**Project start: six-axis collaborative robot arm with two grippers**

A rental firm wants arms to hire out by the week to small machine shops, for loading lathes and mills. Customers move them often, program them badly and drive them into fixtures. We plan 5,000 a year at a middle price. Cost matters, but a unit standing in the depot costs the buyer more.

**Work**
- Payload 12.5 kg at the tool face, grippers included, at 1,300 mm from the shoulder axis.
- Two finger grippers, opening at least 90 and 140 mm, to swap blank and finished part in one visit.
- At least 100°/s at base and shoulder, and 160°/s at the other joints.
- Travel of 320° each way, 140° at the elbow.
- Repeatability ±0.1 mm.

**Hard use**
- A collision must not ruin a joint.
- If power fails at standstill, the tool may sink 50 mm at most. People must be able to free a joint by hand.
- The depot changes a joint with hand tools.
- No cable may hang along the arm between the foot and the last joint.
- Coolant mist: IP54.
- Two people carry it: 42 kg at most with grippers, ready to bolt to a table.

**Interfaces**
- The firm's tables have four M10 threads on a 230 mm circle and room for a foot 225 mm square. Its pedestals have four M8 threads and two 8 mm pins on a 170 mm circle.
- Tool face to ISO 9409-1-50-4-M6.
- The control cabinet, a separate project, gives 48 V, 615 W at most, a serial bus, earth and two stop lines. Typical draw should be 350 W.
- ISO 10218-1 and ISO/TS 15066 apply, and the arm must feel contact at the tool.

We have machining, sheet metal, welding, painting and electronics assembly in house, and regular suppliers of castings, forgings, mouldings, extrusions, rubber, springs, gears and motors.

---

**What full reach asks of each joint**

The payload alone puts 12.5 × 9.81 × 1.3 = 159 N m on the shoulder. The arm's own weight adds about 130, so I design for 289 N m. The elbow carries 12.5 × 9.81 × 0.688 = 84 N m of payload and about 129 in all. Wrist 1 has a lever of 167 mm: 20 N m, or about 25 with its own weight. These totals are estimates until the arm is weighed. Changer and grippers take 2.44 kg, which leaves 10 kg for the workpiece.

**Six joints from three sizes**

One joint size throughout would be simplest. But a large gear weighs 3.5 kg and a small one 0.63. Three large ones at the wrist add 8.6 kg at 1.18 m, or 100 N m, and push the shoulder to 389 N m. So there are two large joints, one medium and three small.

Forked joints would keep the arm in one plane, but each needs a second bearing, and the fork stops the arm folding. I set the links side by side instead. The tube axes lie 136.7 mm apart, which leaves 39 mm between the upper tube (110 mm) and the forearm tube (85 mm). The crossed roller bearing in each gear carries the tilting moment alone. The control limits the elbow to ±160°, because not far beyond that the wrist would meet the upper arm.

**Gears and motors that match**

Strain wave gears of 101:1 have almost no backlash and leave a hole through the middle. A size 25 gear peaks at 204 N m and fails at the shoulder, so base and shoulder get size 32, with a peak of 433. A size 17 peaks at 70 and fails at the elbow, so the elbow gets size 25. The wrists take size 17.

With 65% efficiency the frameless motors hold 5 × 101 × 0.65 = 328 N m at the large joints, 158 at the elbow and 37 at the wrists. Their 2,100, 3,200 and 3,400 rpm give 125, 190 and 202°/s.

**A brake that lets go before the gear does**

A spring-applied disc brake able to hold the rotor is heavy and long. A pin is small, but a pin in a fixed wheel stops the rotor dead and breaks the gear. So a spring lifts a pin between the arms of a light star wheel, and the wheel slips between two friction linings on the rotor hub. At the large joints a wave washer presses with 270 N: 2 × 0.4 × 270 × 0.0225 = 4.9 N m.

A shim chosen on the bench sets this within a tenth. At the joint it slips at no less than 4.9 × 0.9 × 101 = 445 N m, above the load. With gear friction it slips at no more than 4.9 × 1.1 × 101 / 0.65 = 838 N m, and the gear bears 841. A solenoid holds the pin down while the joint runs. Hot, it pushes 3.2 N at the full gap against the spring's 2 N.

The small wheels have four arms, the large and medium ones eight, as with four the tool could sink too far. Eight arms give these wheels about 1.6 and 1.7 times the inertia. At 180°/s a blow on the pin would then bring the elbow's wheel from 1,300 to 1,300 × √1.7 = 1,700 MPa, and its steel yields at 1,600. So the control holds base and shoulder to 105°/s and the elbow to 160, which leaves an estimated 1,350 and 1,500 MPa.

**Leads through joints that turn**

A slip ring in every joint would allow endless turning, but it wears and costs length. A turn each way is enough, so two power wires, an earth wire and one signal lead run through a 13 mm bore and twist along it. A sleeve and tie on each drive board keep the twist away from the plugs. Each joint has its own drive board, so only these four leads pass from joint to joint. At the tool end they lie in an open loop. One short lead outside joins the tool socket to the changer.

**Knowing the position and feeling a touch**

A motor encoder alone can't see the gear wind up. The cable tube is pressed into the output flange and comes back up through the hollow shaft, where it carries a 20-bit ring. One step is 2π × 1,300 / 2²⁰ = 0.008 mm at full reach.

Motor current is a poor sense of touch behind a gear that loses a third of its torque. A strain-gauged flexure of 7075 therefore sits between the tool body and the tool flange.

**Links that come apart in the depot**

Cast arms would need two more large dies. Extruded 6063 tubes need only sawing, boring, keyseating, anodising and a last facing, which leaves their ends bare for earth. At 289 N m the upper tube, 110 × 5 and 416 mm long, bends by at most 0.0008 rad. The forearm's 85 × 3 section there would bend 3.5 times as much. The tubes are keyed and bonded on turned collars.

Bolted flanges would stand out beyond the barrels. Instead, each port has a thin collar that slides over its neighbour's spigot. A pin in a notch sets the angle, and radial countersunk screws hold it. In a collision, twist puts 838 / (16 × 0.0705) = 743 N on each of the sixteen M4 screws of a large coupling, and bending loads the outer ones about twice as hard. A rubber band covers them.

**One foot for table and pedestal**

The pedestal's M8 pattern won't meet the table's M10 threads. The base therefore takes the M8 pattern, and a separate plate, 200 mm square and 15 mm thick, adapts it to the table.

**Shapes that suit 5,000 a year**

The six T-shaped housings are die cast in A380 from five dies. Slides for cap end, gear end and port core out the inside, so those rooms are drafted, and only seats, holes and threads are machined. Gear pilot and stator share one bore, so they run true to each other.

The elbow bend is hollow round a corner, which no steel core can leave. It is gravity die cast in A356 round a sand core. The base and tool body are round and are turned from 6061 tube. The output flanges are C45, because they carry highly stressed screws on a 5 mm plate. Caps are moulded in PC-ABS. Brake wheels and pressure plates are blanked, and encoder plates laser cut.

Gears, motors, encoders, solenoids, changer and grippers are bought.

**Mist and heat**

At each turning seam a foam ring presses a PTFE ring on the housing, under the band. Caps close on foam gaskets. Ribs carry the stator's heat to the housing wall. In the three larger joints a pad, a block and the encoder plate take the drive board's heat the same way.

**Building and changing a joint**

Stator and gear go in from the output end, then the brake stack and motor encoder ring from the cap end. The output flange follows, because it covers the shaft end that must stand on an anvil while that ring is pressed on. Encoder plate, board and cap come last.

The arm is built upward from the base. To change a joint, take off the caps, cut the ties, unplug the leads, roll the bands away and undo the radial screws at both ends. The key restores the angle, and calibration follows.

**Check against the brief**

- Payload and reach: 612.7 + 571.55 + 116.55 = 1,300.8 mm, met at the tool face. The motors hold the load there. The large gear's limit for the average of a cycle is 281 N m, under the 289 at full reach, so the arm may dwell there but not work there all day; the buyer must still say whether any job asks that, as it would take a larger shoulder gear or a lighter load. In the grippers the payload is missed. They press with 120 and 40 N, which at a friction of 0.3 holds about 7 and 2.4 kg. And 10 kg in the long one would hang up to 0.48 m from wrist 1's axis: 47 N m against the motor's 37, and up to 0.39 m from wrist 2's: 38 N m. The long gripper must press with 2 × 10 × 9.81 / (2 × 0.3) = 327 N for twofold safety, the short one with half that for a swap; what they gain in weight comes off the workpiece. The wrists can stay small, as the brief sets the payload at the tool face, but the controller refuses any load that would ask more than 37 N m of a wrist, and a load chart, still to be drawn up for the stronger grippers, must say how much less they may carry further out.
- Grippers: they open about 108 and 156 mm, met.
- Speed: met with light loads. Just holding the full load at full reach turns about 3 A × 48 V = 144 W into heat. Lifting it, 615 W allows at most (615 − 144) × 0.65 / 289 = 1.06 rad/s, or 61°/s at the shoulder: missed. The elbow gets (615 − 144) × 0.65 / 129 = 2.37 rad/s, or 136°/s: missed too. The controller slows such moves. A question for the buyer: can the cabinet give the 144 + 471 × 100 / 61 = 916 W that 100°/s takes at least, or will 61 and 136°/s do? At 48 V that is 19 A, so the arm's 15 A bus plugs would have to grow too, and with them the 13 mm bore they are threaded through.
- Travel: ±360°, elbow ±160°, met by the joints, though on a wide table the upper arm meets the table top first, and with wrist 2 turned back the grippers can meet wrist 1. The life of the twisting leads is to be tested.
- Repeatability: to be tested.
- Collision: the brake slips below the gear's limit, but by only 3 N m at the large joints and less than 2 at the elbow. That isn't shown to hold: at 64% efficiency instead of 65 the large one would let go only at 851 N m, so the slip torque can't be fixed until the gears' friction is measured. The brake guards the gear only while the pin is up. In a moving joint the rotor's own inertia loads the gear. That peak must be worked out from the rotor's speed and the gear's stiffness, then tested; if it is more than the gear bears, the joint needs a slip coupling that also works in motion. The sensor's flexure is weaker: at an estimated 330 MPa for 70 N m, it would yield before a wrist brake slips at 128. Stops between tool body and tool flange must catch it first; their gap has to be worked out.
- Sinking: four arms on every wheel would allow 90 / 101 = 0.9° a joint, about 33 mm at the tool for shoulder, elbow and wrist 1 together, and slip at the shoulder alone would add 20 × 289 / (445 − 289) = 37 mm. With eight arms at shoulder and elbow the three joints fall 10.1 + 5.3 + 2.6 = 18 mm. Slip comes on top: the elbow's brake slips at no less than 195 N m and wrist 1's at 68, so without help from gear friction it adds 10.1 × 289 / (445 − 289) + 5.3 × 129 / (195 − 129) + 2.6 × 25 / (68 − 25) = 31 mm. That makes 49 mm at worst with the payload at the tool face, only 1 mm inside the limit. The same weight held further out, up to the 37 N m allowed at wrist 1, would put 12 N m more on each joint and make it 18 + 10.1 × 301 / (445 − 301) + 5.3 × 141 / (195 − 141) + 2.6 × 37 / (68 − 37) = 56 mm. So the controller also refuses any pose that would ask more than 289 N m of the shoulder or 129 of the elbow. That leaves 18 + 19 + 10 + 3 = 50 mm, less what the shorter reach saves. These sums leave out the fall until the pins are up, and wrist 2, which sinks too when its axis lies level, so the limit isn't shown to be kept. Both must be added before release; if the total is over 50 mm, the shoulder needs a second brake pin half a pitch on, which would save about 14. Wheel arm strength and sinking are to be tested.
- Freeing by hand: missed. The solenoid's rod can be pressed down, but only once the arm is supported and a key has taken the cap off. That keeps the seal simple, but is too slow for someone trapped. Each cap needs a sealed button over the rod, pressed without tools but set inside a raised rim so that a knock or a leaning hand can't free the joint, with a warning beside it to hold the arm first, as a freed joint lets it fall; it joins the IP54 test. Still to be worked out is a seal that gives way by the rod's 3 mm and always springs back, as a button that sticks would leave the joint free. These buttons, the stronger grippers and the flexure stops aren't in the model below yet, and together with the load chart they hold up its release.
- Joint change with hand tools: met.
- Cables: none outside before the last joint, met.
- IP54: to be tested.
- Mass: 33.5 + 2.44 + 1.5 = 37.4 kg by estimate, met as long as the stronger grippers add no more than 4.6 kg.
- Table, pedestal and tool face: met. The 200 mm plate fits the 225 mm square, its holes lie on 230 mm and the base's on 170, and the tool face has four M6 threads on 50. Four M10 × 30 countersunk screws for the table come in the box with the arm; 30 − 15 = 15 mm of each reaches into the table's thread.
- Typical draw of 350 W: to be tested.
- Contact sensing and the safety standards: to be tested. The flexure also carries the whole payload, so drift matters. It feels nothing that strikes the arm behind it, so how force is limited there is still to be worked out.
- Cost: not costed.

design.py (build123d, millimetres) builds the pieces and their assembly, and ends with product, the parts list, where each made piece names the folder of its shop programs. Its other words: bodies: what moves as one, the first standing still; joins: how the copies of a body hold; joints: a tree, each at 0 in the pose drawn; stops: copies that meet at the end of a range; loops: pins that close a linkage; couples: gears, screws, belts and cables; followers: pushed along until they touch; springs: their two ends; cables: drawn only; order: each copy with the way it comes from, and how far; show: about six seconds of the product at work; stands: false if it is held, hung or bolted down; mounted: what a wall, door or bench holds; yearly: how many are made in a year; spec: the ratings, loads, sizes and flows of such a product; drives: what moves each axis; tools: tool points with their payload. Part 1 of 3:

FILE: design.py
"""Six-axis collaborative arm, 1300 reach and 12.5 kg, with two finger grippers on a dual changer."""

import functools
from dataclasses import dataclass, replace
from math import atan, cos, degrees, radians, sin, sqrt, tan

from build123d import *


# ---- Axes
SHOULDER_HEIGHT, UPPER_ARM, FOREARM = 180.7, 612.7, 571.55
UPPER_ARM_SIDE, FOREARM_SIDE, WRIST_SIDE = 176, 39.3, 174.15  # beside axis 1
WRIST_DROP, TOOL_REACH = 119.85, 116.55
POSE = {"base": -70, "shoulder": 11.5, "elbow": 63.5, "wrist 1": 98.5, "wrist 2": 22, "wrist 3": 79.5}
TRAVEL, ELBOW_TRAVEL = 360, 160  # the elbow's drive turns as far as the others, but the forearm would meet the upper arm
RATIO = 101  # 200 teeth on the held flexspline, 202 on the output ring
EFFICIENCY = 0.65

# ---- Fits and threads
SLIP, CLOSE, PRESS, DOWEL_GRIP, BOND, TUBE_BOND = 0.06, 0.03, 0.04, 0.02, 0.06, 0.12  # on the diameter
LEAD = 0.5  # lead-in chamfer
PITCH = {2: 0.4, 3: 0.5, 4: 0.7, 5: 0.8, 6: 1, 8: 1.25}
CLEAR = {2: 2.2, 3: 3.4, 4: 4.5, 5: 5.5, 6: 6.6, 8: 8.5, 10: 11}
CAP_HEAD = {2: (3.8, 1.5), 3: (5.5, 2.5), 4: (7, 3), 5: (8.5, 4), 6: (10, 5), 8: (13, 6)}  # ISO 4762: head, key
NUT = {3: (5.5, 2.4), 8: (13, 4)}  # ISO 4032 M3 and ISO 4035 M8: across flats, height
WASHERS = {"NYLON M3": (3.2, 7, 0.5), "ISO7089 M8": (8.4, 16, 1.6)}
SUNK_HEAD, SUNK_UNDER = 2.24, 0.1  # ISO 10642: head over thread; how far it lies under the collar's crest

# ---- Common to the joint modules: z along the axis, the output toward -z, the port toward +x
RIM_SLOPE, RIM_WALL = 18, 3
DRAFT, POCKET_DRAFT = 1, 2
WEB, SLEEVE, HEAT_RIB, PORT_LEDGE, POST_WIDTH, POST_STOCK = 5, 3, 3, 1.2, 6.4, 0.5
BOSS, BOSS_FLOOR = {3: 7.8, 4: 8.4, 5: 8.6}, 2.5
PORT_STEP, COLLAR_STEP, BAND_STEP = 1, 2, 0.5  # under the barrel's radius
SEAM, SEAM_GAP, BAND_STRETCH = 1.5, 0.3, 0.014
SLIDE_RING, FLAT_RING, FLAT_RING_FITTED = 1.3, 2, 1.3  # a foam ring presses the PTFE ring on the turning housing
SEAM_RECESS = FLAT_RING_FITTED + SLIDE_RING - SEAM
KEY_D, KEY_LENGTH, KEY_NOTCH, DRIVE_PIN_D, DRIVE_PIN = 3, 8, 3.1, 4, 10
DRIVE_PIN_SLOT, PLATE_DOWEL_HOLE = (4.5, 4.1), 3.1
FLANGE_PLATE, FLANGE_RIM, FLANGE_PILOT = 5, 7, 4
GEAR_PILOT, END_PLATE, BRIM = 3, 4, 2
WINDING_START, AIR_GAP, MAGNET_OVER, HUB_GRIP, HUB_WALL = 4, 0.6, 2, 16, 3.5
PIN_D, PIN_LENGTH, PIN_HEAD_D, PIN_HEAD, PIN_HOLE_D, PIN_HOLE, BRAKE_STROKE = 6, 13, 11, 3, 6.2, 20, 3
PIN_BUSH = (PIN_D, 8, 10)  # ISO 3547
SPRING_D, SPRING_WIRE, SPRING_FREE, SPRING_COILS = 5.5, 0.45, 15.5, 9  # 3.1 N with the pin down, 2 N with it up
SOLENOID_D, SOLENOID_LENGTH, SOLENOID_NOSE, SOLENOID_PITCH, ARMATURE_D = 16, 20, 8, 1, 7
SOLENOID_PULL = (3.2, 6.3)  # N at the full gap, over-excited from the link: hot at 44 V, cold at 48 V; closed and hot, it holds 6.8 N on 12 V
STAR_ROOT, STAR_NECK, STAR_TIP, STAR_NOSE = 9.2, 4.4, 1.4, 4  # widths of a brake wheel's arm, and the length of its nose
PRESSURE_PLATE, HUB_FLAT, FLAT_PLAY = 1, 0.8, 0.2
WAVE, SHIM, LINING, CODE_RING, READ_GAP, READ_HEAD, READ_SCREWS = 0.5, 1, 1, 2.5, 0.5, 3, 11
CODE_HUB, SET_SCREW, SET_SCREW_ANGLES, DRIVER_HOLE = 3, (2, 3), (-30, 30), (4.5, 6)
CABLE_TUBE_D, CABLE_BORE, CODE_SEAT, BELL_MOUTH = 15, 13, 14.7, 1.5  # every bus and signal plug passes this bore
TUBE_BEARING = (CABLE_TUBE_D, 21, 4)  # 6702
PLATE, BOARD_POST, BOARD, BOARD_HOLE, WAY_WIDTH, WAY_DEPTH = 4, 12, 1.6, 16, 16, 3.5
STUD, PLATE_STUD, POST_THREAD = 6, 10, 7
HEAT_BLOCK, HEAT_SCREWS, HEAT_PAD = (16, 36, 10), 24, 2.5
GROMMET_D, GROMMET_LIP, GROMMET_GROOVE, LEAD_NOTCH = 19, 1.2, 1.5, 14
TIE_LOOP, TIE_STRAP, TIE_PEG_D, TIE_PEG = (3.2, 14), (0.8, 2.5), 3.2, 7
ANCHOR_R, ANCHOR_SLEEVE, ANCHOR_HOLE, ANCHOR_RUN, SIGNAL_TURN = 12, (4, 12), 3, 21, 18  # the tie that holds a tube's leads on the board
ROW_WIRES, ROW_SIGNAL, BRAKE_LEAD = 1.1, -3.2, 6  # the four leads lie in a row there; the solenoid's lead up to its bend
CAP_GAP, CAP_LIP, CAP_LIP_OUT, CAP_RECESS, CAP_PANEL = 0.6, 3, 0.7, 7.4, 0.4
CAP_WALL, CAP_BOSS, CAP_FLOOR, CAP_SKIRT = 2.5, 1.5, 2, 1.1
GASKET, GASKET_FITTED, GASKET_WIDTH, GASKET_INSET = 3, 2, 3, 0.6  # closed-cell foam, squeezed by a third
BUS_D, EARTH_D, SIGNAL_D, WIRE_LEVEL, BESIDE, BEHIND = 2.2, 2.5, 1.5, 3.2, 5.2, 2.4  # a thin lead runs beside or behind each row of three wires
PLUGS = {"Bus plug": (19, 12, 6, "3 poles, 60 V 15 A"), "Signal plug": (8, 8, 5.5, "4 poles, 60 V 1 A"),  # mated: long, wide, high
         "Motor plug": (24, 18, 8, "3 poles, 60 V 30 A, 60 A peak"), "Wrist motor plug": (19, 12.5, 6, "3 poles, 60 V 15 A, 30 A peak"),
         "Encoder plug": (8, 9.5, 5.5, "6 poles, 1 A"), "Brake plug": (8, 5.5, 5.5, "2 poles at 2, 100 V 2 A"), "Thermistor plug": (8, 5, 5, "2 poles at 1.5, 1 A"),
         "Socket plug": (9, 6.5, 5, "8 poles in two rows, 2.5 A")}


@dataclass(frozen=True)
class Module:
    size: str
    radius: float  # of the barrel
    end: float  # crossing of the axes to the barrel's output end
    port: float  # and to the port's shoulder
    rim: float  # and to the middle of the sloping rim
    top: float  # and to the cap's top
    blend: float  # between barrel and port
    bevel: tuple  # of the cap: across, high
    panel: tuple  # raised on the cap's tall side, if it has one: wide, its top over the crossing of the axes
    band: float
    posts: tuple  # angles of the cap screws
    dowels: tuple  # angles of the two posts that locate the encoder plate
    cap_post: float  # standoff from the board to the cap
    collar: float  # wall of the coupling's collar
    coupling: tuple  # radial screws: count, thread, length
    gear: tuple  # frame size, outside, bolt circle, ring height, output's stand-out
    gear_rating: tuple  # of the high-torque series: N m on average, at repeated peaks and in a collision; grams
    gear_screw: tuple  # thread, length, angle of the first of twelve
    output: tuple  # diameter, bolt circle, screws, their length
    bearing: tuple  # of the input shaft: bore, outside, width
    shaft_bore: float
    motor: tuple  # outside, stack, over the windings, stator bore, rotor bore
    poles: tuple  # slots, magnets
    motor_grams: tuple  # stack with the copper in its slots, end windings, rotor
    brake: float  # angle of the brake's pin and solenoid
    wheel: tuple  # brake wheel: bore, thickness, arms, outside of its ring and linings, radius at an arm's root, outside of the shim
    washer: tuple  # wave washer: outside, strip, waves, newtons, squeeze
    clip: tuple  # DIN 471: thickness, groove diameter, groove width, shaft beyond it, back, lug
    code: tuple  # encoder rings: outside, bore on the hub
    lock: float  # angle midway between the output ring's set screws: a driver comes over the rim's low side, or at 0 through the port
    sink: tuple  # radius and angle of the heat block under the bridge; the wrists' bridges lose 0.5 W and have none
    window: tuple  # from the port into the barrel: y, height over the gear's seat, diameter
    ways: tuple  # angles of the bus, motor and encoder leads, and of the tube's leads; the turn of the solenoid's lead
    wires: tuple  # diameter of a bus wire, and of a motor wire
    motor_plug: str
    drive: tuple  # the motor's rated N m, amps and rpm; the joint's degrees a second

    port_r = property(lambda j: j.radius - PORT_STEP)
    collar_r = property(lambda j: j.radius - COLLAR_STEP)
    socket_r = property(lambda j: j.collar_r - j.collar)
    spigot_r = property(lambda j: j.socket_r - SLIP / 2)
    collar_length = property(lambda j: j.band - SEAM)
    screw_line = property(lambda j: j.collar_length / 2)
    screw_angles = property(lambda j: spaced(j.coupling[0], 180 / j.coupling[0]))
    gear_length = property(lambda j: j.gear[3] + j.gear[4])
    gear_room_r = property(lambda j: j.gear[1] / 2 + 0.3)
    gear_angles = property(lambda j: spaced(12, j.gear_screw[2]))
    gear_thread = property(lambda j: j.gear_screw[1] - j.gear[3] + 1.5)
    post_r = property(lambda j: j.gear[2] / 2)
    pin_r = property(lambda j: j.motor[0] / 2 + 6)
    way_r = property(lambda j: j.post_r + 1)
    plate_r = property(lambda j: j.post_r + POST_WIDTH / 2)
    faced_r = property(lambda j: j.plate_r + 0.5)
    recess_r = property(lambda j: j.collar_r + 0.2)
    drive_pin_angles = property(lambda j: spaced(j.output[2], 180 / j.output[2])[:4:3])
    lower_bearing = property(lambda j: FLANGE_PILOT + LEAD - j.gear_length)
    board_r = property(lambda j: j.post_r + 4)
    read_r = property(lambda j: j.code[0] / 2 + 3.5)
    seat = property(lambda j: j.gear_length - j.end)
    # heights over the gear's seat
    stack_start = property(lambda j: WINDING_START + (j.motor[2] - j.motor[1]) / 2)
    stack_end = property(lambda j: j.stack_start + j.motor[1])
    sleeve_top = property(lambda j: WINDING_START + j.motor[2] - 1.5)
    wheel_level = property(lambda j: j.sleeve_top + PIN_HEAD + 1)
    pressure_level = property(lambda j: j.wheel_level - LINING - PRESSURE_PLATE)
    clutch_level = property(lambda j: j.pressure_level - WAVE - j.washer[1] - SHIM)
    flat_level = property(lambda j: j.pressure_level - WAVE)
    clip_level = property(lambda j: j.wheel_level + j.wheel[1] + LINING + PRESSURE_PLATE)
    code_level = property(lambda j: j.clip_level + j.clip[0] + j.clip[3])
    plate_level = property(lambda j: j.code_level + CODE_RING + READ_GAP + READ_HEAD)
    absolute_level = property(lambda j: j.plate_level + PLATE + READ_HEAD + READ_GAP)
    board_level = property(lambda j: j.plate_level + PLATE + BOARD_POST)
    cap_seat = property(lambda j: j.seat + j.board_level + BOARD + j.cap_post)  # over the crossing of the axes


# The motors are wound to order; each gives about 25 N m for a litre of stator bore squared times stack, as stock motors of these frames do
LARGE = Module("Large", radius=76, end=77, port=85, rim=58, top=93, blend=12, bevel=(18, 15), panel=(), band=14, posts=(30, 90, 150, 210, 270, 330),
               dowels=(120, 240), cap_post=22, collar=3.5, coupling=(16, 4, 10), gear=(32, 142, 132, 40, 8), gear_rating=(281, 433, 841, 3500), gear_screw=(5, 50, 0),
               output=(110, 100, 12, 12), bearing=(30, 42, 7), shaft_bore=22, motor=(100, 34, 46, 75, 62), poles=(24, 28), motor_grams=(777, 170, 354),
               brake=180, wheel=(40, 2, 8, 50, 8, 50), washer=(50, 0.75, 3, 270, 1.4), clip=(1.75, 37.5, 1.85, 3.8, 4.4, 6), code=(54, 28), lock=180, sink=(45, 250),
               window=(0, 33, 22), ways=(0, 300, 60, 120, -90), wires=(2, 2.6), motor_plug="Motor plug", drive=(5, 26, 2100, 105))
MEDIUM = Module("Medium", radius=59, end=61, port=61, rim=40, top=67, blend=11, bevel=(13, 11), panel=(), band=12, posts=(45, 135, 225, 315),
                dowels=(105, 255), cap_post=8, collar=3.5, coupling=(10, 4, 10), gear=(25, 110, 102, 28, 7), gear_rating=(140, 204, 369, 1600), gear_screw=(4, 35, 15),
                output=(85, 75, 12, 12), bearing=(25, 37, 7), shaft_bore=19, motor=(80, 26, 36, 60, 48), poles=(18, 20), motor_grams=(370, 80, 200),
                brake=180, wheel=(30, 2, 8, 40, 5, 42), washer=(40, 0.5, 3, 152, 1.2), clip=(1.5, 28.6, 1.6, 2.5, 3.5, 5), code=(54, 28), lock=130, sink=(37, 225),
                window=(0, 29, 22), ways=(0, 270, 90, 125, -90), wires=(2, 2.6), motor_plug="Motor plug", drive=(2.4, 19, 3200, 160))
SMALL = Module("Small", radius=46, end=50, port=WRIST_DROP - 60, rim=32, top=58, blend=10, bevel=(12, 10), panel=(20, 39), band=10, posts=(60, 180, 300),
               dowels=(150, 270), cap_post=10, collar=3, coupling=(8, 3, 8), gear=(17, 80, 74, 19, 6), gear_rating=(51, 70, 143, 630), gear_screw=(3, 25, 0),
               output=(60, 53, 8, 10), bearing=(20, 27, 4), shaft_bore=16, motor=(50, 19, 27, 35, 26), poles=(18, 20), motor_grams=(121, 25, 62),
               brake=240, wheel=(20, 1.5, 4, 28, 6, 28), washer=(25.5, 0.4, 3, 77, 0.65), clip=(1.2, 19, 1.3, 2.3, 2.6, 4), code=(36, 18), lock=180, sink=(),
               window=(8, 25, 18), ways=(15, 105, 330, 200, 90), wires=(1.6, 1.6), motor_plug="Wrist motor plug", drive=(0.57, 5.2, 3400, 180))
SHOULDER = replace(LARGE, port=78)
FIRST_WRIST = replace(SMALL, end=round(WRIST_SIDE - FOREARM_SIDE - SMALL.band - SMALL.port), port=49, cap_post=25, lock=0)

# ---- Base
MOUNT, MOUNT_SIDE, MOUNT_CORNER = 15, 200, 8
MOUNT_CIRCLE, MOUNT_SINK = 230, 22.4  # four M10 to the cell's frame
FOOT_D, FOOT, FLARE_TOP, FOOT_CIRCLE, BOLT_POCKET, POCKET_FLARE = 190, 17, 74, 170, 19, 18
BASE_HEIGHT = SHOULDER_HEIGHT - LARGE.end - LARGE.band
DOWEL_D, DOWEL_HOLE, DOWEL_DEPTH, DOWEL_SLOT = 8, 8.05, 9, 10
COVER_D, COVER, COVER_RECESS, COVER_CIRCLE = 154, 2, 4, 145
GLAND_THREAD, GLAND_PITCH, GLAND_ENTRY, GLAND_HEIGHT, GLAND_SUNK, GLAND_SPOT, BASE_CABLE_D = 16, 1.5, 10, 32, 1, 24, 10
GLAND_OUT, GLAND_BEND, GLAND_ARM, GLAND_HOLE = 23, 11, 34, 25
TERMINAL, TERMINAL_SCREWS, TERMINAL_EAR = (24, 22, 36), 34, 4
SPARE_LOOP = ((0, 78), (55, 78), (55, 54), (-55, 54), (-55, 28))
EARTH_STUD, EARTH_RING, EARTH_BARREL, EARTH_REACH = (0, -58), 0.75, 3.3, 15

# ---- Tubes and elbow bend
UPPER_TUBE, FOREARM_TUBE = (110, 5), (85, 3)  # outside, wall
COLLAR_LIP = 2
COLLAR_LAP, TUBE_BORED, LAP_KEY, LAP_KEY_OUT, KEYWAY, KEYWAY_DEPTH = 25, 0.5, 5, 1.1, 9, 1.2
COLLARS = {"Shoulder collar": (LARGE, UPPER_TUBE, 20, 10, 0), "Elbow collar": (MEDIUM, UPPER_TUBE, 3, 0, 0),  # module, tube, length of the flare, its blend, angle of the tube's key
           "Forearm collar": (MEDIUM, FOREARM_TUBE, 15, 10, 0), "Wrist collar": (SMALL, FOREARM_TUBE, 3, 0, 180)}
BEND_R = 60
BEND_PORT = UPPER_ARM_SIDE - FOREARM_SIDE - MEDIUM.end - MEDIUM.band

# ---- Tool end: z from the coupling's shoulder outward
TOOL_FACE = TOOL_REACH - SMALL.end - SMALL.band
TOOL_D, TOOL_LIP_D, TOOL_LIP, TOOL_BODY = 88, 90, 5, 44
TOOL_SHOULDER = 1  # wide; as high as a port's, it keeps the band on its collar
TOOL_FLOOR, TOOL_STUB_D, TOOL_PILOT_D, TOOL_PILOT, TOOL_BOSS_D, TOOL_BOSS = 32, 40, 10, 3, 58, 40
FLEXURE, FLEXURE_D, FLEXURE_RING_D, FLEXURE_SPOKE, FLEXURE_CORNER, FLEXURE_CIRCLE, FLEXURE_HUB_CIRCLE = 8, 79, 56, 6, 2.2, 69, 30
BLADE_R, BLADE, BLADE_LENGTH, BLADE_SLOT, BLADE_RELIEF_R = 32, 1.5, 22, 3, 28  # each spoke ends on a thin cross blade
TOOL_BOARD_D, TOOL_POST, TOOL_POST_HOLE, TOOL_RELIEF, FLEXURE_THREAD, HUB_THREAD, ISO_THREAD = 77, 16, 7, 1, 7.2, 13.5, 10.5
ISO_PILOT, ISO_CIRCLE, ISO_RECESS, ISO_DEPTH, ISO_PIN = 63, 50, 31.5, 6, 6  # ISO 9409-1-50-4-M6
SOCKET_ANGLE, SOCKET_LEVEL, SOCKET_THREAD, SOCKET_PITCH, SOCKET_SEAT, SOCKET_SPOT = 90, 9, 8, 1, 43.5, 12
HUB_PIN_ANGLES = (0, 120)
GAUGE, GAUGE_R, GAUGE_WAY_R, GAUGE_WAY_D, SOCKET_PLUG_R = (4, 4, 0.4), 24, 30, 9, 21
THERMISTOR, SLACK_R, SLACK_HEIGHT = (2, 3, 1), 11, 11
TOOL_SEAL, TOOL_SEAL_FITTED, TOOL_GAP = (TOOL_STUB_D, 48, 3), 2, 0.8  # soft foam, which leans on the sensor with about 10 N

# ---- Changer and grippers
CHANGER_D, CHANGER_NECK, CHANGER_SIDE, CHANGER_HEIGHT, CHANGER_ANGLE, CHANGER_STUB = 71, 14, 30, 42, 60, 18
LATCH_D, LATCH = 36, 5
FINGER_OPEN = 78
GRIPPER_START, GRIPPER_COVER, COVER_SEAM, COVER_SCREW, BRACKET_SCREW = 29, 4, 0.5, (6, 1.5), 17
CHEEK, CHEEK_BLEND = 8, 5


@dataclass(frozen=True)
class Gripper:
    size: str
    waist: float
    head: float
    thick: float
    pivot: tuple  # of the outer link: y, z
    step: tuple  # from there to the inner link's
    link: float
    link_width: float
    tip: tuple  # wide, thick, from, to
    screws: tuple  # in each cover: y, z
    angle: float
    grams: int


LONG_GRIPPER = Gripper("Long", 60, 82, 42, (24, 137), (-11.5, 22.5), 80, 10, (25, 12, 32, 68), ((21, 39), (13, 112), (0, 158)), 68, 1250)
SHORT_GRIPPER = Gripper("Short", 54, 66, 36, (17, 126), (-9.5, 16.5), 55, 8, (20, 10, 23, 52), ((19, 38), (11, 108), (0, 143)), 18, 780)

UP, DOWN = (Align.CENTER, Align.CENTER, Align.MIN), (Align.CENTER, Align.CENTER, Align.MAX)
CUT = Mode.SUBTRACT


# ---- Features

def spaced(count, first=0):
    return [first + 360 * k / count for k in range(count)]


def around(radius, angles, z=0):
    return [Rot(0, 0, a) * Pos(radius, 0, z) for a in angles]


def radial(radius, angles, z):
    """Places on a cylinder, their z pointing outward."""
    return [place * Rot(0, 90, 0) for place in around(radius, angles, z)]


def under(places):
    return [place * Rot(180, 0, 0) for place in places]


def outline(points, plane=Plane.XZ):
    """A closed sketch through points; a third number rounds that corner."""
    with BuildSketch(plane) as sketch:
        corners = [p[:2] for p in points]
        area = sum(a[0] * b[1] - b[0] * a[1] for a, b in zip(corners, corners[1:] + corners[:1]))
        Polygon(*corners[::1 if area > 0 else -1], align=None)
        for p in points:
            if len(p) > 2:
                fillet(sketch.vertices().sort_by_distance((p[0], p[1], 0))[0], p[2])
    return sketch.sketch


def turned(profile):
    with BuildPart() as piece:
        revolve(outline(profile), Axis.Z)
    return piece.part


def ring_section(bore, outside, low, high):
    return outline([(bore / 2, low), (outside / 2, low), (outside / 2, high), (bore / 2, high)])


def drill(places, d, depth):
    with Locations(*places):
        Cylinder(d / 2, depth, align=DOWN, mode=CUT)


def tap(places, d, depth):
    """A blind thread; its tap drill goes three pitches further."""
    drill(places, d, depth)
    drill(places, d - PITCH[d], depth + 3 * PITCH[d])


def port_collar(j):
    length = j.collar_length
    return turned([(j.socket_r, 0), (j.collar_r, 0), (j.collar_r, length), (j.socket_r + LEAD, length), (j.socket_r, length - LEAD)])


def coupling_socket(j, at):
    """The countersunk holes and key notch of a collar whose shoulder lies on at, facing along its z."""
    d, length = j.coupling[1], j.collar_length
    holes = [at * place for place in radial(j.collar_r + SUNK_UNDER, j.screw_angles, j.screw_line)]
    drill(holes, CLEAR[d], j.collar + 0.5)
    with Locations(*holes):
        Cone(d / 2, SUNK_HEAD * d / 2 + 2 * SUNK_UNDER, (SUNK_HEAD - 1) * d / 2 + 2 * SUNK_UNDER, align=DOWN, mode=CUT)
    with Locations(at * Pos(j.socket_r, 0, j.screw_line - KEY_D / 2 - LEAD)):
        Box(2 * j.collar + 1, KEY_NOTCH, length, align=UP, mode=CUT)


def coupling_holes(j):
    """The radial threads and the key's hole of a spigot whose end lies on z = 0."""
    drill(radial(j.socket_r, j.screw_angles, j.screw_line), j.coupling[1], FLANGE_RIM + 1)
    drill(radial(j.collar_r, [0], j.screw_line), KEY_D - DOWEL_GRIP, KEY_LENGTH + LEAD)


def rim_plane(j, lift=0):
    return Plane(Pos(0, 0, j.rim) * Rot(0, -RIM_SLOPE, 0)).offset(lift)


def port_place(j):
    """The port's shoulder: z outward, x toward the output end."""
    return Pos(j.port, 0, 0) * Rot(0, 90, 0)


def pin_place(j, z=0):
    return around(j.pin_r, [j.brake], z)[0]


def driver_holes(j):
    """Where the works lie under the rim, two holes in the barrel's wall, hidden in the port, lead to the output ring's set screws."""
    return radial(j.radius, SET_SCREW_ANGLES if j.lock == 0 else (), j.seat + j.absolute_level + CODE_RING + CODE_HUB / 2)


def rib(start, stop, angle, half, low, high, draft):
    """A drafted, round-ended rib that runs outward from one radius to another."""
    foot, at = half + (high - low) * tan(radians(draft)), Rot(0, 0, angle) * Pos(start, 0, low)
    with BuildPart() as boss:
        extrude(outline([(-foot, 0), (foot, 0), (half, high - low), (-half, high - low)], Plane.YZ), stop - start)
        revolve(outline([(0, 0), (foot, 0), (half, high - low), (0, high - low)], Plane.YZ), Axis.Z, 180)
    return at * boss.part


# ---- Housings, caps and seals

@functools.cache
def housing_skin(j):
    with BuildPart() as skin:
        Cylinder(j.radius, 4 * j.radius, rotation=(0, 0, 180))
        with Locations(Rot(0, 90, 0)):
            Cylinder(j.port_r, 2 * j.radius, align=UP)
        fillet([e for e in skin.edges() if e.geom_type not in (GeomType.LINE, GeomType.CIRCLE)], j.blend)
        split(bisect_by=rim_plane(j), keep=Keep.BOTTOM)
        split(bisect_by=Plane.XY.offset(-j.end), keep=Keep.TOP)
        split(bisect_by=Plane.YZ.offset(j.port), keep=Keep.BOTTOM)
    return skin.part


@functools.cache
def motor_room(j):
    """The cored room under the cap, round the stator's sleeve, the posts and the screw bosses."""
    slope, floor, crown = tan(radians(DRAFT)), j.seat + WEB, j.seat + j.sleeve_top
    high, screw = j.top + 2 * j.radius, j.gear_screw[0]
    mouth, sleeve = j.radius - RIM_WALL, j.motor[0] / 2 + SLEEVE
    with BuildPart() as room:
        revolve(outline([(0, crown), (sleeve, crown), (sleeve + (crown - floor) * tan(radians(POCKET_DRAFT)), floor, 1),
                         (mouth - (j.top - floor) * slope, floor, 1), (mouth, j.top), (mouth, high), (0, high)]), Axis.Z)
        for angle in j.gear_angles:
            add(rib(j.post_r, j.radius, angle, BOSS[screw] / 2, j.seat, j.seat + j.gear_thread + 3 * PITCH[screw] + BOSS_FLOOR, POCKET_DRAFT + 1), mode=CUT)
        for angle in j.posts + j.dowels:
            add(rib(j.post_r, j.radius, angle, POST_WIDTH / 2, j.seat, j.seat + j.plate_level + POST_STOCK, DRAFT), mode=CUT)
        for angle in (*j.posts, *j.dowels, j.brake):  # these take the stator's heat to the wall
            add(rib(sleeve - 1, j.radius, angle, HEAT_RIB / 2, j.seat, crown - 2, DRAFT), mode=CUT)
        add(rib(-j.pin_r, 2.5 - sleeve, j.brake - 180, PIN_BUSH[1] / 2 + 2, j.seat, crown, DRAFT), mode=CUT)  # for the brake pin
        half, low = LEAD_NOTCH / 2, j.seat + j.stack_end - 1
        notch = Plane.YZ.offset(winding_bore(j) / 2 - 2).location
        extrude(outline([(-half, low), (half, low), (half + 0.5, crown + 1), (-half - 0.5, crown + 1)], Plane(Rot(0, 0, j.ways[1]) * notch)), SLEEVE + 5.5)  # keeps the motor's leads under the brake wheel
    return room.part


@functools.cache
def port_room(j):
    """The cored pocket behind the port, with the window for the wires."""
    slope, mouth, depth = tan(radians(1.4 * DRAFT)), j.socket_r - PORT_LEDGE, j.port - round(0.3 * j.radius + 7)
    reach = j.port - j.radius + 8 + j.window[0] / 2
    with BuildPart() as room:
        with Locations(port_place(j)):
            Cone(mouth - depth * slope, mouth, depth, align=DOWN)
        revolve(outline([(0, -j.end), (-j.radius, -j.end), (2 - j.radius, j.seat), (-j.radius, j.top), (0, j.top)]), Axis.Z, mode=CUT)  # the barrel's wall
        with Locations(Pos(0, j.window[0], j.seat + j.window[1]) * port_place(j)):
            Cone(j.window[2] / 2, j.window[2] / 2 + reach * slope, reach, align=DOWN)
    return room.part


def winding_bore(j):
    return j.motor[0] - 2.4


def gear_mouth_r(j):
    return j.gear_room_r + j.gear_length * tan(radians(1.1 * DRAFT))


def post_room(j):
    """Within this the posts stand up past the rim's low side."""
    top, low = j.seat + j.plate_level + 2 * POST_STOCK, j.seat + j.sleeve_top + 1
    return turned([(0, low), (j.plate_r + (top - low) * tan(radians(POCKET_DRAFT)), low), (j.plate_r, top), (0, top)])


def boss_core(j):
    """It hollows the foot of the brake pin's boss from the gear's side."""
    depth = j.sleeve_top - PIN_HOLE - WEB
    return pin_place(j, j.seat) * turned([(0, -1), (PIN_HOLE_D / 2, -1), (PIN_HOLE_D / 2 - depth * tan(radians(POCKET_DRAFT)), depth), (0, depth)])


def pin_bore():
    """For the brake pin's bush and, below it, the spring."""
    (_, bush, length), r = PIN_BUSH, PIN_HOLE_D / 2
    return turned([(0, 0), (bush / 2, 0), (bush / 2, -length), (r, -length - LEAD), (r, -PIN_HOLE), (0, -PIN_HOLE)])


def make_housing(j):
    bore, lip, ledge = j.motor[0] / 2, winding_bore(j) / 2, j.seat + j.stack_end
    with BuildPart() as housing:
        add(housing_skin(j))
        add(post_room(j))
        add(port_place(j) * port_collar(j))
        add(boss_core(j), mode=CUT)
        add(motor_room(j), mode=CUT)
        add(port_room(j), mode=CUT)
        revolve(outline([(0, -j.end), (gear_mouth_r(j), -j.end), (j.gear_room_r, j.seat), (bore + LEAD, j.seat), (bore, j.seat + LEAD), (bore, ledge),
                         (lip, ledge), (lip, j.seat + j.sleeve_top + 1), (0, j.seat + j.sleeve_top + 1)]), Axis.Z, mode=CUT)  # gear and stator share one bore
        drill(under([Pos(0, 0, -j.end)]), 2 * j.recess_r, SEAM_RECESS)  # the slide ring's running face
        drill(under([Pos(0, 0, j.seat + j.plate_level)]), 2 * j.faced_r, 2 * POST_STOCK)  # the encoder plate's seat
        tap(under(around(j.post_r, j.gear_angles, j.seat)), j.gear_screw[0], j.gear_thread)
        tap(around(j.post_r, j.posts, j.seat + j.plate_level), 3, POST_THREAD)
        drill(around(j.post_r, j.dowels, j.seat + j.plate_level), KEY_D - DOWEL_GRIP, KEY_LENGTH - PLATE)
        add(pin_place(j, j.seat + j.sleeve_top) * pin_bore(), mode=CUT)
        for hole in driver_holes(j):
            drill([hole], *DRIVER_HOLE)
        coupling_socket(j, port_place(j))
    return housing.part


def cap_dome(j, inset=0):
    """The cap's outside, or its inside at inset; it runs on below the rim."""
    across, high = j.bevel
    low = j.rim - j.radius * tan(radians(RIM_SLOPE)) - 5
    shoulder = j.radius - (j.top - high - low) * tan(radians(1.2 * DRAFT))
    with BuildPart() as dome:
        revolve(outline([(0, low), (j.radius - inset, low), (shoulder - inset, j.top - high - 0.4 * inset, high - inset),
                         (shoulder - across - 0.4 * inset, j.top - inset, across - inset), (0, j.top - inset)]), Axis.Z)
    return dome.part


def cap_panel(j):
    half, top = j.panel[0] / 2, j.panel[1]
    foot = half + top * tan(radians(POCKET_DRAFT))
    with BuildPart() as panel:
        add(cap_dome(j, -CAP_PANEL))
        extrude(outline([(-foot, 0), (foot, 0), (half, top, 1), (-half, top, 1)], Plane.YZ), -2 * j.radius, mode=Mode.INTERSECT)
    return panel.part


def cap_outside(j):
    with BuildPart() as solid:
        Cylinder(j.radius + CAP_LIP_OUT, 2 * j.top, align=UP)
        split(bisect_by=rim_plane(j, CAP_GAP + CAP_LIP), keep=Keep.BOTTOM)
        add(cap_dome(j))
        if j.panel:
            add(cap_panel(j))
        split(bisect_by=rim_plane(j, CAP_GAP), keep=Keep.TOP)
        seats = around(j.post_r, j.posts, j.cap_seat + CAP_FLOOR)
        with Locations(*seats):
            Cone(CAP_RECESS / 2, CAP_RECESS / 2 + 1, 16, align=UP, mode=CUT)
        drill(seats, CLEAR[3], CAP_FLOOR)
    return solid.part


def cap_room(j):
    with BuildPart() as room:
        Cylinder(j.radius + CAP_LIP_OUT - CAP_SKIRT, 2 * j.top, align=UP)
        split(bisect_by=rim_plane(j, GASKET_FITTED), keep=Keep.BOTTOM)  # the gasket's seat
        add(cap_dome(j, CAP_WALL))
        with Locations(*around(j.post_r, j.posts, j.cap_seat)):
            Cone(CAP_RECESS / 2 + CAP_BOSS, CAP_RECESS / 2 + CAP_BOSS + 1, 18, align=UP, mode=CUT)
    return room.part


def make_cap(j):
    with BuildPart() as cap:
        add(cap_outside(j))
        add(cap_room(j), mode=CUT)
    return cap.part


def make_gasket(j):
    with BuildPart() as gasket:
        with BuildSketch():
            for r, mode in ((j.radius - GASKET_INSET, Mode.ADD), (j.radius - GASKET_INSET - GASKET_WIDTH, CUT)):
                Ellipse(r / cos(radians(RIM_SLOPE)), r, mode=mode)
        extrude(amount=GASKET)
    return gasket.part


def make_ring(bore, outside, height):
    with BuildPart() as ring:
        revolve(ring_section(bore, outside, 0, height), Axis.Z)
    return ring.part


def make_band(j):
    """As moulded, under size; stretched on its collar, it lies flush with the barrel."""
    return make_ring(round(2 * j.collar_r * (1 - BAND_STRETCH), 1), 2 * (j.radius - BAND_STEP), j.band - SEAM_GAP)


def slide_ring_sizes(j):
    return 2 * j.socket_r + 0.2, 2 * j.collar_r - 0.1, SLIDE_RING


def make_slide_ring(j):
    return make_ring(*slide_ring_sizes(j))


def flat_ring_sizes(j):
    return 2 * j.socket_r, 2 * j.collar_r - 0.4, FLAT_RING


def make_flat_ring(j):
    return make_ring(*flat_ring_sizes(j))



def flange_profile(j):
    """z = 0 is the end that seats in the next port; the gear lies on z = band."""
    r, rim, floor, pilot, bore = j.spigot_r, j.socket_r - FLANGE_RIM, j.band - FLANGE_PLATE, (j.bearing[1] - CLOSE) / 2, CABLE_TUBE_D / 2
    top = j.band + FLANGE_PILOT
    return [(rim - 4, 0), (r - LEAD, 0), (r, LEAD), (r, j.band - LEAD), (r - LEAD, j.band), (pilot, j.band), (pilot, top - LEAD), (pilot - LEAD, top),
            (bore, top), (bore, floor + LEAD), (bore + LEAD, floor), (rim - 4, floor)]


def make_output_flange(j):
    with BuildPart() as flange:
        revolve(outline(flange_profile(j)), Axis.Z)
        drill(around(j.output[1] / 2, spaced(j.output[2]), j.band), CLEAR[j.gear_screw[0]], FLANGE_PLATE)
        drill(around(j.output[1] / 2, j.drive_pin_angles, j.band), DRIVE_PIN_D - DOWEL_GRIP, FLANGE_PLATE)
        tap(radial(j.socket_r, j.screw_angles, j.screw_line), j.coupling[1], FLANGE_RIM + LEAD)
        drill(radial(j.collar_r, [0], j.screw_line), KEY_D - DOWEL_GRIP, KEY_LENGTH + LEAD)
    return flange.part


def cable_tube_profile(j):
    """z = 0 is the shoulder under the flange. The top runs in the encoder plate's bearing and carries the absolute encoder's ring."""
    bore, grip, shaft, seat = CABLE_BORE / 2, (CABLE_TUBE_D + PRESS) / 2, (CABLE_TUBE_D - CLOSE) / 2, (CODE_SEAT - CLOSE) / 2
    fit, ring, mouth = FLANGE_PLATE + FLANGE_PILOT, FLANGE_PLATE + j.gear_length + j.absolute_level, -BELL_MOUTH - LEAD
    top = ring + CODE_RING + CODE_HUB + LEAD
    return [(bore, mouth, BELL_MOUTH), (bore + 2.5, mouth), (bore + 2.5, 0), (grip, 0), (grip, fit), (shaft, fit + LEAD), (shaft, ring - 1.5),
            (seat, ring - 1), (seat, top - LEAD), (seat - 0.2, top), (bore + 0.3, top), (bore, top - LEAD)]


def hub_profile(j, stock=0):
    """z = 0 is the gear's seat. The larger hubs are cupped under the rotor."""
    bore, neck, rotor, wheel, code = (j.bearing[0] - PRESS) / 2 - stock, j.shaft_bore / 2, (j.motor[4] - BOND) / 2, (j.wheel[0] - SLIP) / 2, (j.code[1] + PRESS) / 2
    start, groove, top = j.stack_start - MAGNET_OVER, j.clip_level + j.clip[0], j.code_level + CODE_RING
    low, cup, grip = start - 2, j.motor[4] / 2 - HUB_WALL, j.stack_end - HUB_GRIP
    mouth = [(bore, grip + LEAD), (bore + LEAD, grip), (cup, grip), (cup, low)] if cup > bore + 1 else [(bore, low + LEAD), (bore + LEAD, low)]
    return [(rotor + 2, low), (rotor + 2, start), (rotor, start), (rotor, j.clutch_level - 0.3), (rotor - 0.3, j.clutch_level), (wheel, j.clutch_level),
            (wheel, groove - j.clip[2]), (j.clip[1] / 2, groove - j.clip[2]), (j.clip[1] / 2, groove), (wheel, groove),
            (wheel, j.code_level - 0.3), (wheel - 0.3, j.code_level), (code, j.code_level), (code, top - 0.3), (code - 0.3, top),
            (neck, top), (neck, j.stack_end), (bore, j.stack_end), *mouth]


def make_cable_tube(j):
    return turned(cable_tube_profile(j))


def hub_flats(j):
    return j.wheel[0] - 2 * HUB_FLAT


def make_rotor_hub(j):
    with BuildPart() as hub:
        revolve(outline(hub_profile(j)), Axis.Z)
        with Locations(*around(hub_flats(j) / 2 + HUB_FLAT, (90, 270), j.flat_level)):  # two flats drive the pressure plates
            Box(2 * HUB_FLAT, j.wheel[0], j.code_level - j.flat_level, align=UP, mode=CUT)
    return hub.part


def make_pressure_plate(j):
    """It turns with the hub, so that only the lining's face can slip."""
    with BuildPart() as plate:
        with BuildSketch(mode=Mode.PRIVATE) as bore:
            Circle((j.wheel[0] + FLAT_PLAY) / 2)
            Rectangle(j.wheel[3], hub_flats(j) + FLAT_PLAY, mode=Mode.INTERSECT)
        Cylinder(j.wheel[3] / 2, PRESSURE_PLATE, align=UP)
        extrude(bore.sketch, PRESSURE_PLATE, mode=CUT)
    return plate.part


def make_brake_wheel(j):
    """Arms and ring are springs of even strength: a blow on the pin at full speed makes about 1350, 1500 or 1000 MPa, and the steel yields at 1600."""
    ring, tip = j.wheel[3] / 2, j.pin_r - 2
    side = [(ring - 2, STAR_ROOT / 2), (tip - STAR_NOSE, STAR_NECK / 2, 10), (tip, STAR_TIP / 2, 0.8)]
    arm = outline([(x, -y, *r) for x, y, *r in side] + side[::-1], Plane.XY)
    with BuildPart() as wheel:
        with BuildSketch() as star:
            Circle(ring)
            with Locations(*around(0, spaced(j.wheel[2], 180 / j.wheel[2]))):
                add(arm)
            roots = [v for e in star.edges().filter_by(GeomType.LINE) for v in e.vertices() if abs(Vector(v).length - ring) < 0.01]
            fillet(roots, j.wheel[4])
        extrude(amount=j.wheel[1])
        Hole(j.wheel[0] / 2 + 0.1)
    return wheel.part


def brake_pin_profile(stock=0):
    r = (PIN_D - SLIP) / 2 + stock
    return [(0, -PIN_LENGTH), (r - 0.3, -PIN_LENGTH), (r, 0.3 - PIN_LENGTH), (r, 0), (PIN_HEAD_D / 2, 0), (PIN_HEAD_D / 2, PIN_HEAD - 0.3), (PIN_HEAD_D / 2 - 0.3, PIN_HEAD), (0, PIN_HEAD)]


def make_brake_pin():
    return turned(brake_pin_profile())


def make_brake_spring():
    return make_ring(SPRING_D - 2 * SPRING_WIRE, SPRING_D, PIN_HOLE - PIN_LENGTH)


def read_screws(j, z=0):
    return [Pos(j.read_r, side * READ_SCREWS / 2, z) for side in (1, -1)]


def notched_disc(j, radius):
    """A disc with the three ways for the leads in its rim."""
    with BuildSketch() as disc:
        Circle(radius)
        with Locations(*around(j.way_r - WAY_DEPTH + WAY_WIDTH / 2, j.ways[:3])):
            RectangleRounded(WAY_WIDTH, WAY_WIDTH, 2, mode=CUT)
    return disc.sketch


def sink_place(j):
    return around(j.sink[0], j.sink[1:])[0]


def heat_screws(z=0):
    return around(HEAT_SCREWS / 2, (90, 270), z)


def plate_holes(j):
    """The encoder plate's plain holes: places, diameter."""
    block = [sink_place(j) * spot for spot in heat_screws(PLATE)] if j.sink else []
    return [(around(j.post_r, j.posts, PLATE) + block, CLEAR[3]), (around(j.way_r - TIE_PEG, j.ways[:2], PLATE), TIE_PEG_D),
            ([Rot(0, 0, j.ways[2]) * spot for spot in read_screws(j, PLATE)], CLEAR[2])]


def make_encoder_plate(j):
    with BuildPart() as plate:
        extrude(notched_disc(j, j.plate_r), PLATE)
        Hole((TUBE_BEARING[1] + CLOSE) / 2)
        drill(around(j.post_r, j.dowels, PLATE), PLATE_DOWEL_HOLE, PLATE)
        drill([pin_place(j, PLATE)], SOLENOID_NOSE, PLATE)
        for places, d in plate_holes(j):
            drill(places, d, PLATE)
    return plate.part


def make_heat_block():
    with BuildPart() as block:
        Box(*HEAT_BLOCK, align=UP)
        fillet(block.edges().filter_by(Axis.Z), 2)
        drill(heat_screws(HEAT_BLOCK[2]), 3, HEAT_BLOCK[2])
    return block.part


def anchor_holes(at):
    return [at * Pos(ANCHOR_R, side * (ANCHOR_SLEEVE[1] + TIE_STRAP[0]) / 2, BOARD) for side in (1, -1)]


def anchored_plugs(at):
    """A tube's leads run along at's x, under their tie and on to these two plugs."""
    return {"tube": ("Bus plug", at * Pos(0, ROW_WIRES), ANCHOR_RUN), "tube signal": ("Signal plug", at * Pos(SIGNAL_TURN, ROW_SIGNAL) * Rot(0, 0, -60), 11)}


def board_plugs(j):
    """For each plug: its kind, the place where its wires come up (x is their heading along the board), and their run from there."""
    bus, motor, code = around(j.way_r, j.ways[:3])
    tube, beside = Rot(0, 0, j.ways[3]), Pos(0, BESIDE) * Rot(0, 0, 130)
    inward, run = Rot(0, 0, 180), round(3 * j.wires[1] + 2)
    return {"port": ("Bus plug", bus * inward, run), "port signal": ("Signal plug", bus * beside, 9), **anchored_plugs(tube),
            "motor": (j.motor_plug, motor * inward, run), "thermistor": ("Thermistor plug", motor * beside, 9),
            "motor encoder": ("Encoder plug", code * Pos(0, BESIDE) * inward, 7), "output encoder": ("Encoder plug", code * Pos(0, -BESIDE) * inward, 7),
            "brake": ("Brake plug", pin_place(j) * Pos(-SOLENOID_D / 2 - BRAKE_LEAD, 0) * Rot(0, 0, j.ways[4]), 15)}


def make_drive_board(j):
    with BuildPart() as board:
        with BuildSketch():
            add(notched_disc(j, j.board_r))
            Circle(BOARD_HOLE / 2, mode=CUT)
            with Locations(pin_place(j) * Pos(j.radius / 2, 0)):
                SlotCenterToCenter(j.radius, SOLENOID_D + 2, mode=CUT)
        extrude(amount=BOARD)
        drill(around(j.post_r, j.posts, BOARD), 3.2, BOARD)
        drill(anchor_holes(Rot(0, 0, j.ways[3])), ANCHOR_HOLE, BOARD)
    return board.part


# ---- Base, tubes and bend

BOLT_ANGLES, DOWEL_ANGLES, COVER_ANGLES, GLAND_ANGLE = spaced(4, 45), (0, 180), spaced(4, 20), 90
FLARE_SLOPE = (FOOT_D / 2 - LARGE.port_r) / (FLARE_TOP - FOOT)
GLAND_TILT = degrees(atan(FLARE_SLOPE))  # square to the cone, so that its hexagon stands free for a spanner
GLAND_PLACE = radial(FOOT_D / 2 - FLARE_SLOPE * (GLAND_HEIGHT - FOOT), [GLAND_ANGLE], GLAND_HEIGHT)[0] * Rot(0, -GLAND_TILT, 0) * Pos(0, 0, -GLAND_SUNK)


def make_mounting_plate():
    with BuildPart() as plate:
        Box(MOUNT_SIDE, MOUNT_SIDE, MOUNT, align=UP)
        chamfer(plate.edges().filter_by(Axis.Z), MOUNT_CORNER)
        drill(around(FOOT_CIRCLE / 2, BOLT_ANGLES, MOUNT), 8, MOUNT)
        drill(around(FOOT_CIRCLE / 2, DOWEL_ANGLES, MOUNT), DOWEL_D - DOWEL_GRIP, MOUNT)
        with Locations(*around(MOUNT_CIRCLE / 2, BOLT_ANGLES, MOUNT)):
            CounterSinkHole(CLEAR[10] / 2, MOUNT_SINK / 2, counter_sink_angle=90)
    return plate.part


def base_profile():
    j, bore = LARGE, LARGE.socket_r - PORT_LEDGE
    top = BASE_HEIGHT + j.collar_length
    return [(COVER_D / 2 + 0.3, 0), (FOOT_D / 2 - LEAD, 0), (FOOT_D / 2, LEAD), (FOOT_D / 2, FOOT), (j.port_r, FLARE_TOP), (j.port_r, BASE_HEIGHT), (j.collar_r, BASE_HEIGHT),
            (j.collar_r, top), (j.socket_r + LEAD, top), (j.socket_r, top - LEAD), (j.socket_r, BASE_HEIGHT), (bore, BASE_HEIGHT), (bore, COVER_RECESS), (COVER_D / 2 + 0.3, COVER_RECESS)]


def bolt_pocket():
    """Round behind the bolt, opening outward."""
    apex, reach = FOOT_CIRCLE / 2 - BOLT_POCKET / 2 / sin(radians(POCKET_FLARE)), FOOT_D / 2 + 5
    half = (reach - apex) * tan(radians(POCKET_FLARE))
    return [(reach, half), (apex, 0, BOLT_POCKET / 2), (reach, -half)]


def make_base():
    with BuildPart() as base:
        revolve(outline(base_profile()), Axis.Z)
        for angle in BOLT_ANGLES:
            extrude(outline(bolt_pocket(), Plane(Rot(0, 0, angle) * Pos(0, 0, FOOT))), BASE_HEIGHT, mode=CUT)
        drill(around(FOOT_CIRCLE / 2, BOLT_ANGLES, FOOT), CLEAR[8], FOOT)
        drill(under(around(FOOT_CIRCLE / 2, DOWEL_ANGLES[:1])), DOWEL_HOLE, DOWEL_DEPTH)
        with BuildSketch(*around(FOOT_CIRCLE / 2, DOWEL_ANGLES[1:])):
            SlotOverall(DOWEL_SLOT, DOWEL_HOLE)
        extrude(amount=DOWEL_DEPTH, mode=CUT)
        tap(under(around(COVER_CIRCLE / 2, COVER_ANGLES, COVER_RECESS)), 3, 7.5)
        drill(under([GLAND_PLACE]), GLAND_SPOT, FOOT)
        drill([GLAND_PLACE], GLAND_THREAD, GLAND_HOLE)
        coupling_socket(LARGE, Pos(0, 0, BASE_HEIGHT))
    return base.part


def make_base_cover():
    with BuildPart() as cover:
        Cylinder(COVER_D / 2, COVER, align=UP)
        drill([*around(COVER_CIRCLE / 2, COVER_ANGLES, COVER), *around(TERMINAL_SCREWS / 2, (0, 180), COVER), Pos(*EARTH_STUD, COVER)], CLEAR[3], COVER)
    return cover.part


def collar_height(name):
    j, _, flare, blend, _ = COLLARS[name]
    return j.band + COLLAR_LIP + flare + blend / 2


def bored_r(tube):
    return tube[0] / 2 - tube[1] + TUBE_BORED


def collar_profile(name):
    """z = 0 is the end in the housing's port; the tube is bonded over the other end."""
    j, tube, _, blend, _ = COLLARS[name]
    neck, lap, rim = collar_height(name), bored_r(tube) - TUBE_BOND / 2, j.socket_r - FLANGE_RIM
    top, bore = neck + COLLAR_LAP, min(bored_r(tube) - 3.5, rim)
    inside = [(bore, top), (bore, neck - blend / 2 - 3), (rim, j.band)] if bore < rim else [(bore, top)]
    foot = [(tube[0] / 2, neck - blend / 2, blend)] if blend else []
    return [(rim, 0), (j.spigot_r - LEAD, 0), (j.spigot_r, LEAD), (j.spigot_r, j.collar_length + 0.2), (j.collar_r, j.collar_length + 0.2), (j.collar_r, j.band), (j.port_r, j.band),
            (j.port_r, j.band + COLLAR_LIP), *foot, (tube[0] / 2, neck), (lap, neck), (lap, top - 1), (lap - LEAD, top), *inside]


def lap_key(name, out=0):
    """The place of the pin that clocks a collar in its tube, so far outside the tube's bore."""
    _, tube, _, _, angle = COLLARS[name]
    return radial(bored_r(tube) + out, [angle], collar_height(name) + LAP_KEY)

def make_collar(name):
    with BuildPart() as collar:
        revolve(outline(collar_profile(name)), Axis.Z)
        coupling_holes(COLLARS[name][0])
        drill(lap_key(name), KEY_D - DOWEL_GRIP, KEY_LENGTH)
    return collar.part


UPPER_TUBE_LENGTH = UPPER_ARM - SHOULDER.port - MEDIUM.port - collar_height("Shoulder collar") - collar_height("Elbow collar")
FOREARM_TUBE_LENGTH = FOREARM - BEND_R - FIRST_WRIST.port - collar_height("Forearm collar") - collar_height("Wrist collar")


def tube_end(tube):
    """The bore for a collar, from the tube's end inward: radius, depth."""
    r = bored_r(tube)
    return [(r + LEAD, 0), (r, LEAD), (r, COLLAR_LAP + 1), (r - TUBE_BORED, COLLAR_LAP + 2)]


def make_arm_tube(tube, length):
    end = tube_end(tube)
    with BuildPart() as piece:
        revolve(outline([(tube[0] / 2, 0), *end, *[(r, length - z) for r, z in end[::-1]], (tube[0] / 2, length)]), Axis.Z)
        with Locations((0, 0, 0), (0, 0, length - KEYWAY)):  # two keyways in line keep the joints' axes parallel
            Box(bored_r(tube) + KEYWAY_DEPTH, KEY_D + SLIP, KEYWAY, align=(Align.MIN, Align.CENTER, Align.MIN), mode=CUT)
    return piece.part


def make_upper_tube():
    return make_arm_tube(UPPER_TUBE, UPPER_TUBE_LENGTH)


def make_forearm_tube():
    return make_arm_tube(FOREARM_TUBE, FOREARM_TUBE_LENGTH)


BEND_PORTS = (Pos(BEND_PORT, 0, 0) * Rot(0, 90, 0), Pos(0, 0, BEND_R) * Rot(0, 0, 180))  # toward the elbow, toward the forearm


def bend_body(r):
    with BuildPart() as body:
        with BuildSketch(Plane.XY.offset(BEND_R)):
            Circle(r)
        revolve(axis=Axis((BEND_R, 0, BEND_R), (0, -1, 0)), revolution_arc=90)
        with Locations(BEND_PORTS[0] * Rot(0, 0, 180)):
            Cylinder(r, BEND_PORT - BEND_R, align=DOWN)
    return body.part


def make_elbow_bend():
    with BuildPart() as bend:
        add(bend_body(MEDIUM.port_r))
        add(bend_body(MEDIUM.socket_r - PORT_LEDGE), mode=CUT)
        for port in BEND_PORTS:
            add(port * port_collar(MEDIUM))
            coupling_socket(MEDIUM, port)
    return bend.part


# ---- Tool end

FLEXURE_ANGLES, TOOL_POST_ANGLES, SPOKE_ANGLES, ISO_ANGLES = spaced(6, 30), spaced(3), spaced(3, 60), spaced(4, 45)
TOOL_BOARD_LEVEL = TOOL_FLOOR - TOOL_POST
SOCKET_PLACE = radial(SOCKET_SEAT, [SOCKET_ANGLE], SOCKET_LEVEL)[0]
GAUGE_WAYS = around(GAUGE_WAY_R, [-a for a in SPOKE_ANGLES])
SLACK_CENTRE = Pos(-sqrt(2) * SLACK_R, 0)
TOOL_ANCHOR = SLACK_CENTRE * Pos(ANCHOR_SLEEVE[0] - ANCHOR_R, SLACK_R)
TOOL_PLUGS = {**anchored_plugs(TOOL_ANCHOR), "thermistor": ("Thermistor plug", GAUGE_WAYS[2] * Pos(0, -1.2) * Rot(0, 0, -105), 9),
              "socket": ("Socket plug", Rot(0, 0, -SOCKET_ANGLE) * Pos(SOCKET_PLUG_R + 4, 0) * Rot(0, 0, 180), 4),
              **{f"gauge {k + 1}": ("Encoder plug", hole * Rot(0, 0, 120), 7) for k, hole in enumerate(GAUGE_WAYS)}}


def tool_waist():
    """The body's outside, from the band's shoulder to the lip."""
    r, lip = TOOL_D / 2, TOOL_BODY - TOOL_LIP
    return [(SMALL.port_r, TOOL_SHOULDER), (r, TOOL_SHOULDER + SMALL.port_r - r), (r, lip - 1), (TOOL_LIP_D / 2, lip)]


def tool_body_profile():
    j, lip, floor, gland = SMALL, TOOL_LIP_D / 2, TOOL_FLOOR + TOOL_RELIEF, TOOL_BOSS - TOOL_SEAL_FITTED
    return [(j.socket_r + LEAD, -j.collar_length), (j.collar_r, -j.collar_length), (j.collar_r, 0), (j.port_r, 0), *tool_waist(), (lip, TOOL_BODY - 1.5), (lip - 1.5, TOOL_BODY),
            (TOOL_BOSS_D / 2 + TOOL_GAP, TOOL_BODY), (TOOL_BOSS_D / 2 + TOOL_GAP, gland), (TOOL_STUB_D / 2 + 1, gland), (TOOL_STUB_D / 2 + 1, floor),
            (FLEXURE_RING_D / 2, floor), (FLEXURE_RING_D / 2, TOOL_FLOOR), (FLEXURE_D / 2, TOOL_FLOOR), (FLEXURE_D / 2, 0), (j.socket_r, 0), (j.socket_r, LEAD - j.collar_length)]


def make_tool_body():
    with BuildPart() as body:
        revolve(outline(tool_body_profile()), Axis.Z)
        tap(under(around(FLEXURE_CIRCLE / 2, FLEXURE_ANGLES, TOOL_FLOOR)), 4, FLEXURE_THREAD)
        tap(under(around(FLEXURE_CIRCLE / 2, TOOL_POST_ANGLES, TOOL_FLOOR)), 3, POST_THREAD)
        drill(under(around(BLADE_RELIEF_R, SPOKE_ANGLES, TOOL_FLOOR)), BLADE_LENGTH, TOOL_RELIEF)
        drill(under([SOCKET_PLACE]), SOCKET_SPOT, 1)
        drill([SOCKET_PLACE], SOCKET_THREAD, 6)
        coupling_socket(SMALL, Rot(180, 0, 0))
    return body.part


def flexure_profile():
    r = (FLEXURE_D - SLIP) / 2
    return [(TOOL_PILOT_D / 2, 0), (r, 0), (r, FLEXURE - LEAD), (r - LEAD, FLEXURE), (TOOL_PILOT_D / 2 + LEAD, FLEXURE), (TOOL_PILOT_D / 2, FLEXURE - LEAD)]


def flexure_windows():
    with BuildSketch() as windows:
        Circle(FLEXURE_RING_D / 2)
        with Locations(*around(BLADE_R / 2, spaced(3))):
            Rectangle(BLADE_R, BLADE_LENGTH)
        Circle(TOOL_STUB_D / 2, mode=CUT)
        with Locations(*around(FLEXURE_D / 4, spaced(3))):
            Rectangle(FLEXURE_D / 2, FLEXURE_SPOKE, mode=CUT)
        fillet(windows.vertices(), FLEXURE_CORNER)
    return windows.sketch.rotate(Axis.Z, SPOKE_ANGLES[0])


def blade_slots():
    with BuildSketch() as slots:
        with Locations(*around(BLADE_R + BLADE + BLADE_SLOT / 2, SPOKE_ANGLES)):
            SlotOverall(BLADE_LENGTH, BLADE_SLOT, rotation=90)
    return slots.sketch


def make_sensor_flexure():
    """The blades give way outward and in twist, so that every load bends the spokes: 100 N give 0.12 mV/V, the full payload 2.1, and 70 N m make 330 MPa."""
    with BuildPart() as flexure:
        revolve(outline(flexure_profile()), Axis.Z)
        extrude(flexure_windows(), FLEXURE, mode=CUT)
        extrude(blade_slots(), FLEXURE, mode=CUT)
        drill(around(FLEXURE_CIRCLE / 2, FLEXURE_ANGLES, FLEXURE), CLEAR[4], FLEXURE)
        drill(around(FLEXURE_HUB_CIRCLE / 2, FLEXURE_ANGLES, FLEXURE), CLEAR[5], FLEXURE)
        drill(around(FLEXURE_CIRCLE / 2, TOOL_POST_ANGLES, FLEXURE), TOOL_POST_HOLE, FLEXURE)  # the warm board's standoffs pass without touching
        drill(around(FLEXURE_HUB_CIRCLE / 2, HUB_PIN_ANGLES, FLEXURE), DRIVE_PIN_D + CLOSE, FLEXURE)
    return flexure.part


def tool_flange_profile():
    pilot, stub, r, recess, back = (TOOL_PILOT_D - SLIP) / 2, TOOL_STUB_D / 2, ISO_PILOT / 2, ISO_RECESS / 2, TOOL_BODY + TOOL_GAP
    low = TOOL_FLOOR - TOOL_PILOT
    return [(0, low), (pilot - LEAD, low), (pilot, low + LEAD), (pilot, TOOL_FLOOR), (stub, TOOL_FLOOR), (stub, TOOL_BOSS), (TOOL_BOSS_D / 2, TOOL_BOSS), (TOOL_BOSS_D / 2, back),
            (r, back), (r, TOOL_FACE - LEAD), (r - LEAD, TOOL_FACE), (recess + LEAD, TOOL_FACE), (recess, TOOL_FACE - LEAD), (recess, TOOL_FACE - ISO_DEPTH), (0, TOOL_FACE - ISO_DEPTH)]


def make_tool_flange():
    with BuildPart() as flange:
        revolve(outline(tool_flange_profile()), Axis.Z)
        tap(around(ISO_CIRCLE / 2, ISO_ANGLES, TOOL_FACE), 6, ISO_THREAD)
        drill(around(ISO_CIRCLE / 2, [90], TOOL_FACE), ISO_PIN, ISO_DEPTH + 1)
        tap(under(around(FLEXURE_HUB_CIRCLE / 2, FLEXURE_ANGLES, TOOL_FLOOR)), 5, HUB_THREAD)
        drill(under(around(FLEXURE_HUB_CIRCLE / 2, HUB_PIN_ANGLES, TOOL_FLOOR)), DRIVE_PIN_D - DOWEL_GRIP, DRIVE_PIN / 2)
    return flange.part


def make_tool_seal():
    return make_ring(*TOOL_SEAL)


def make_tool_board():
    with BuildPart() as board:
        Cylinder(TOOL_BOARD_D / 2, BOARD, align=UP)
        drill(around(FLEXURE_CIRCLE / 2, TOOL_POST_ANGLES, BOARD), 3.2, BOARD)
        drill(anchor_holes(TOOL_ANCHOR), ANCHOR_HOLE, BOARD)
        with Locations(*GAUGE_WAYS):
            Hole(GAUGE_WAY_D / 2)
    return board.part
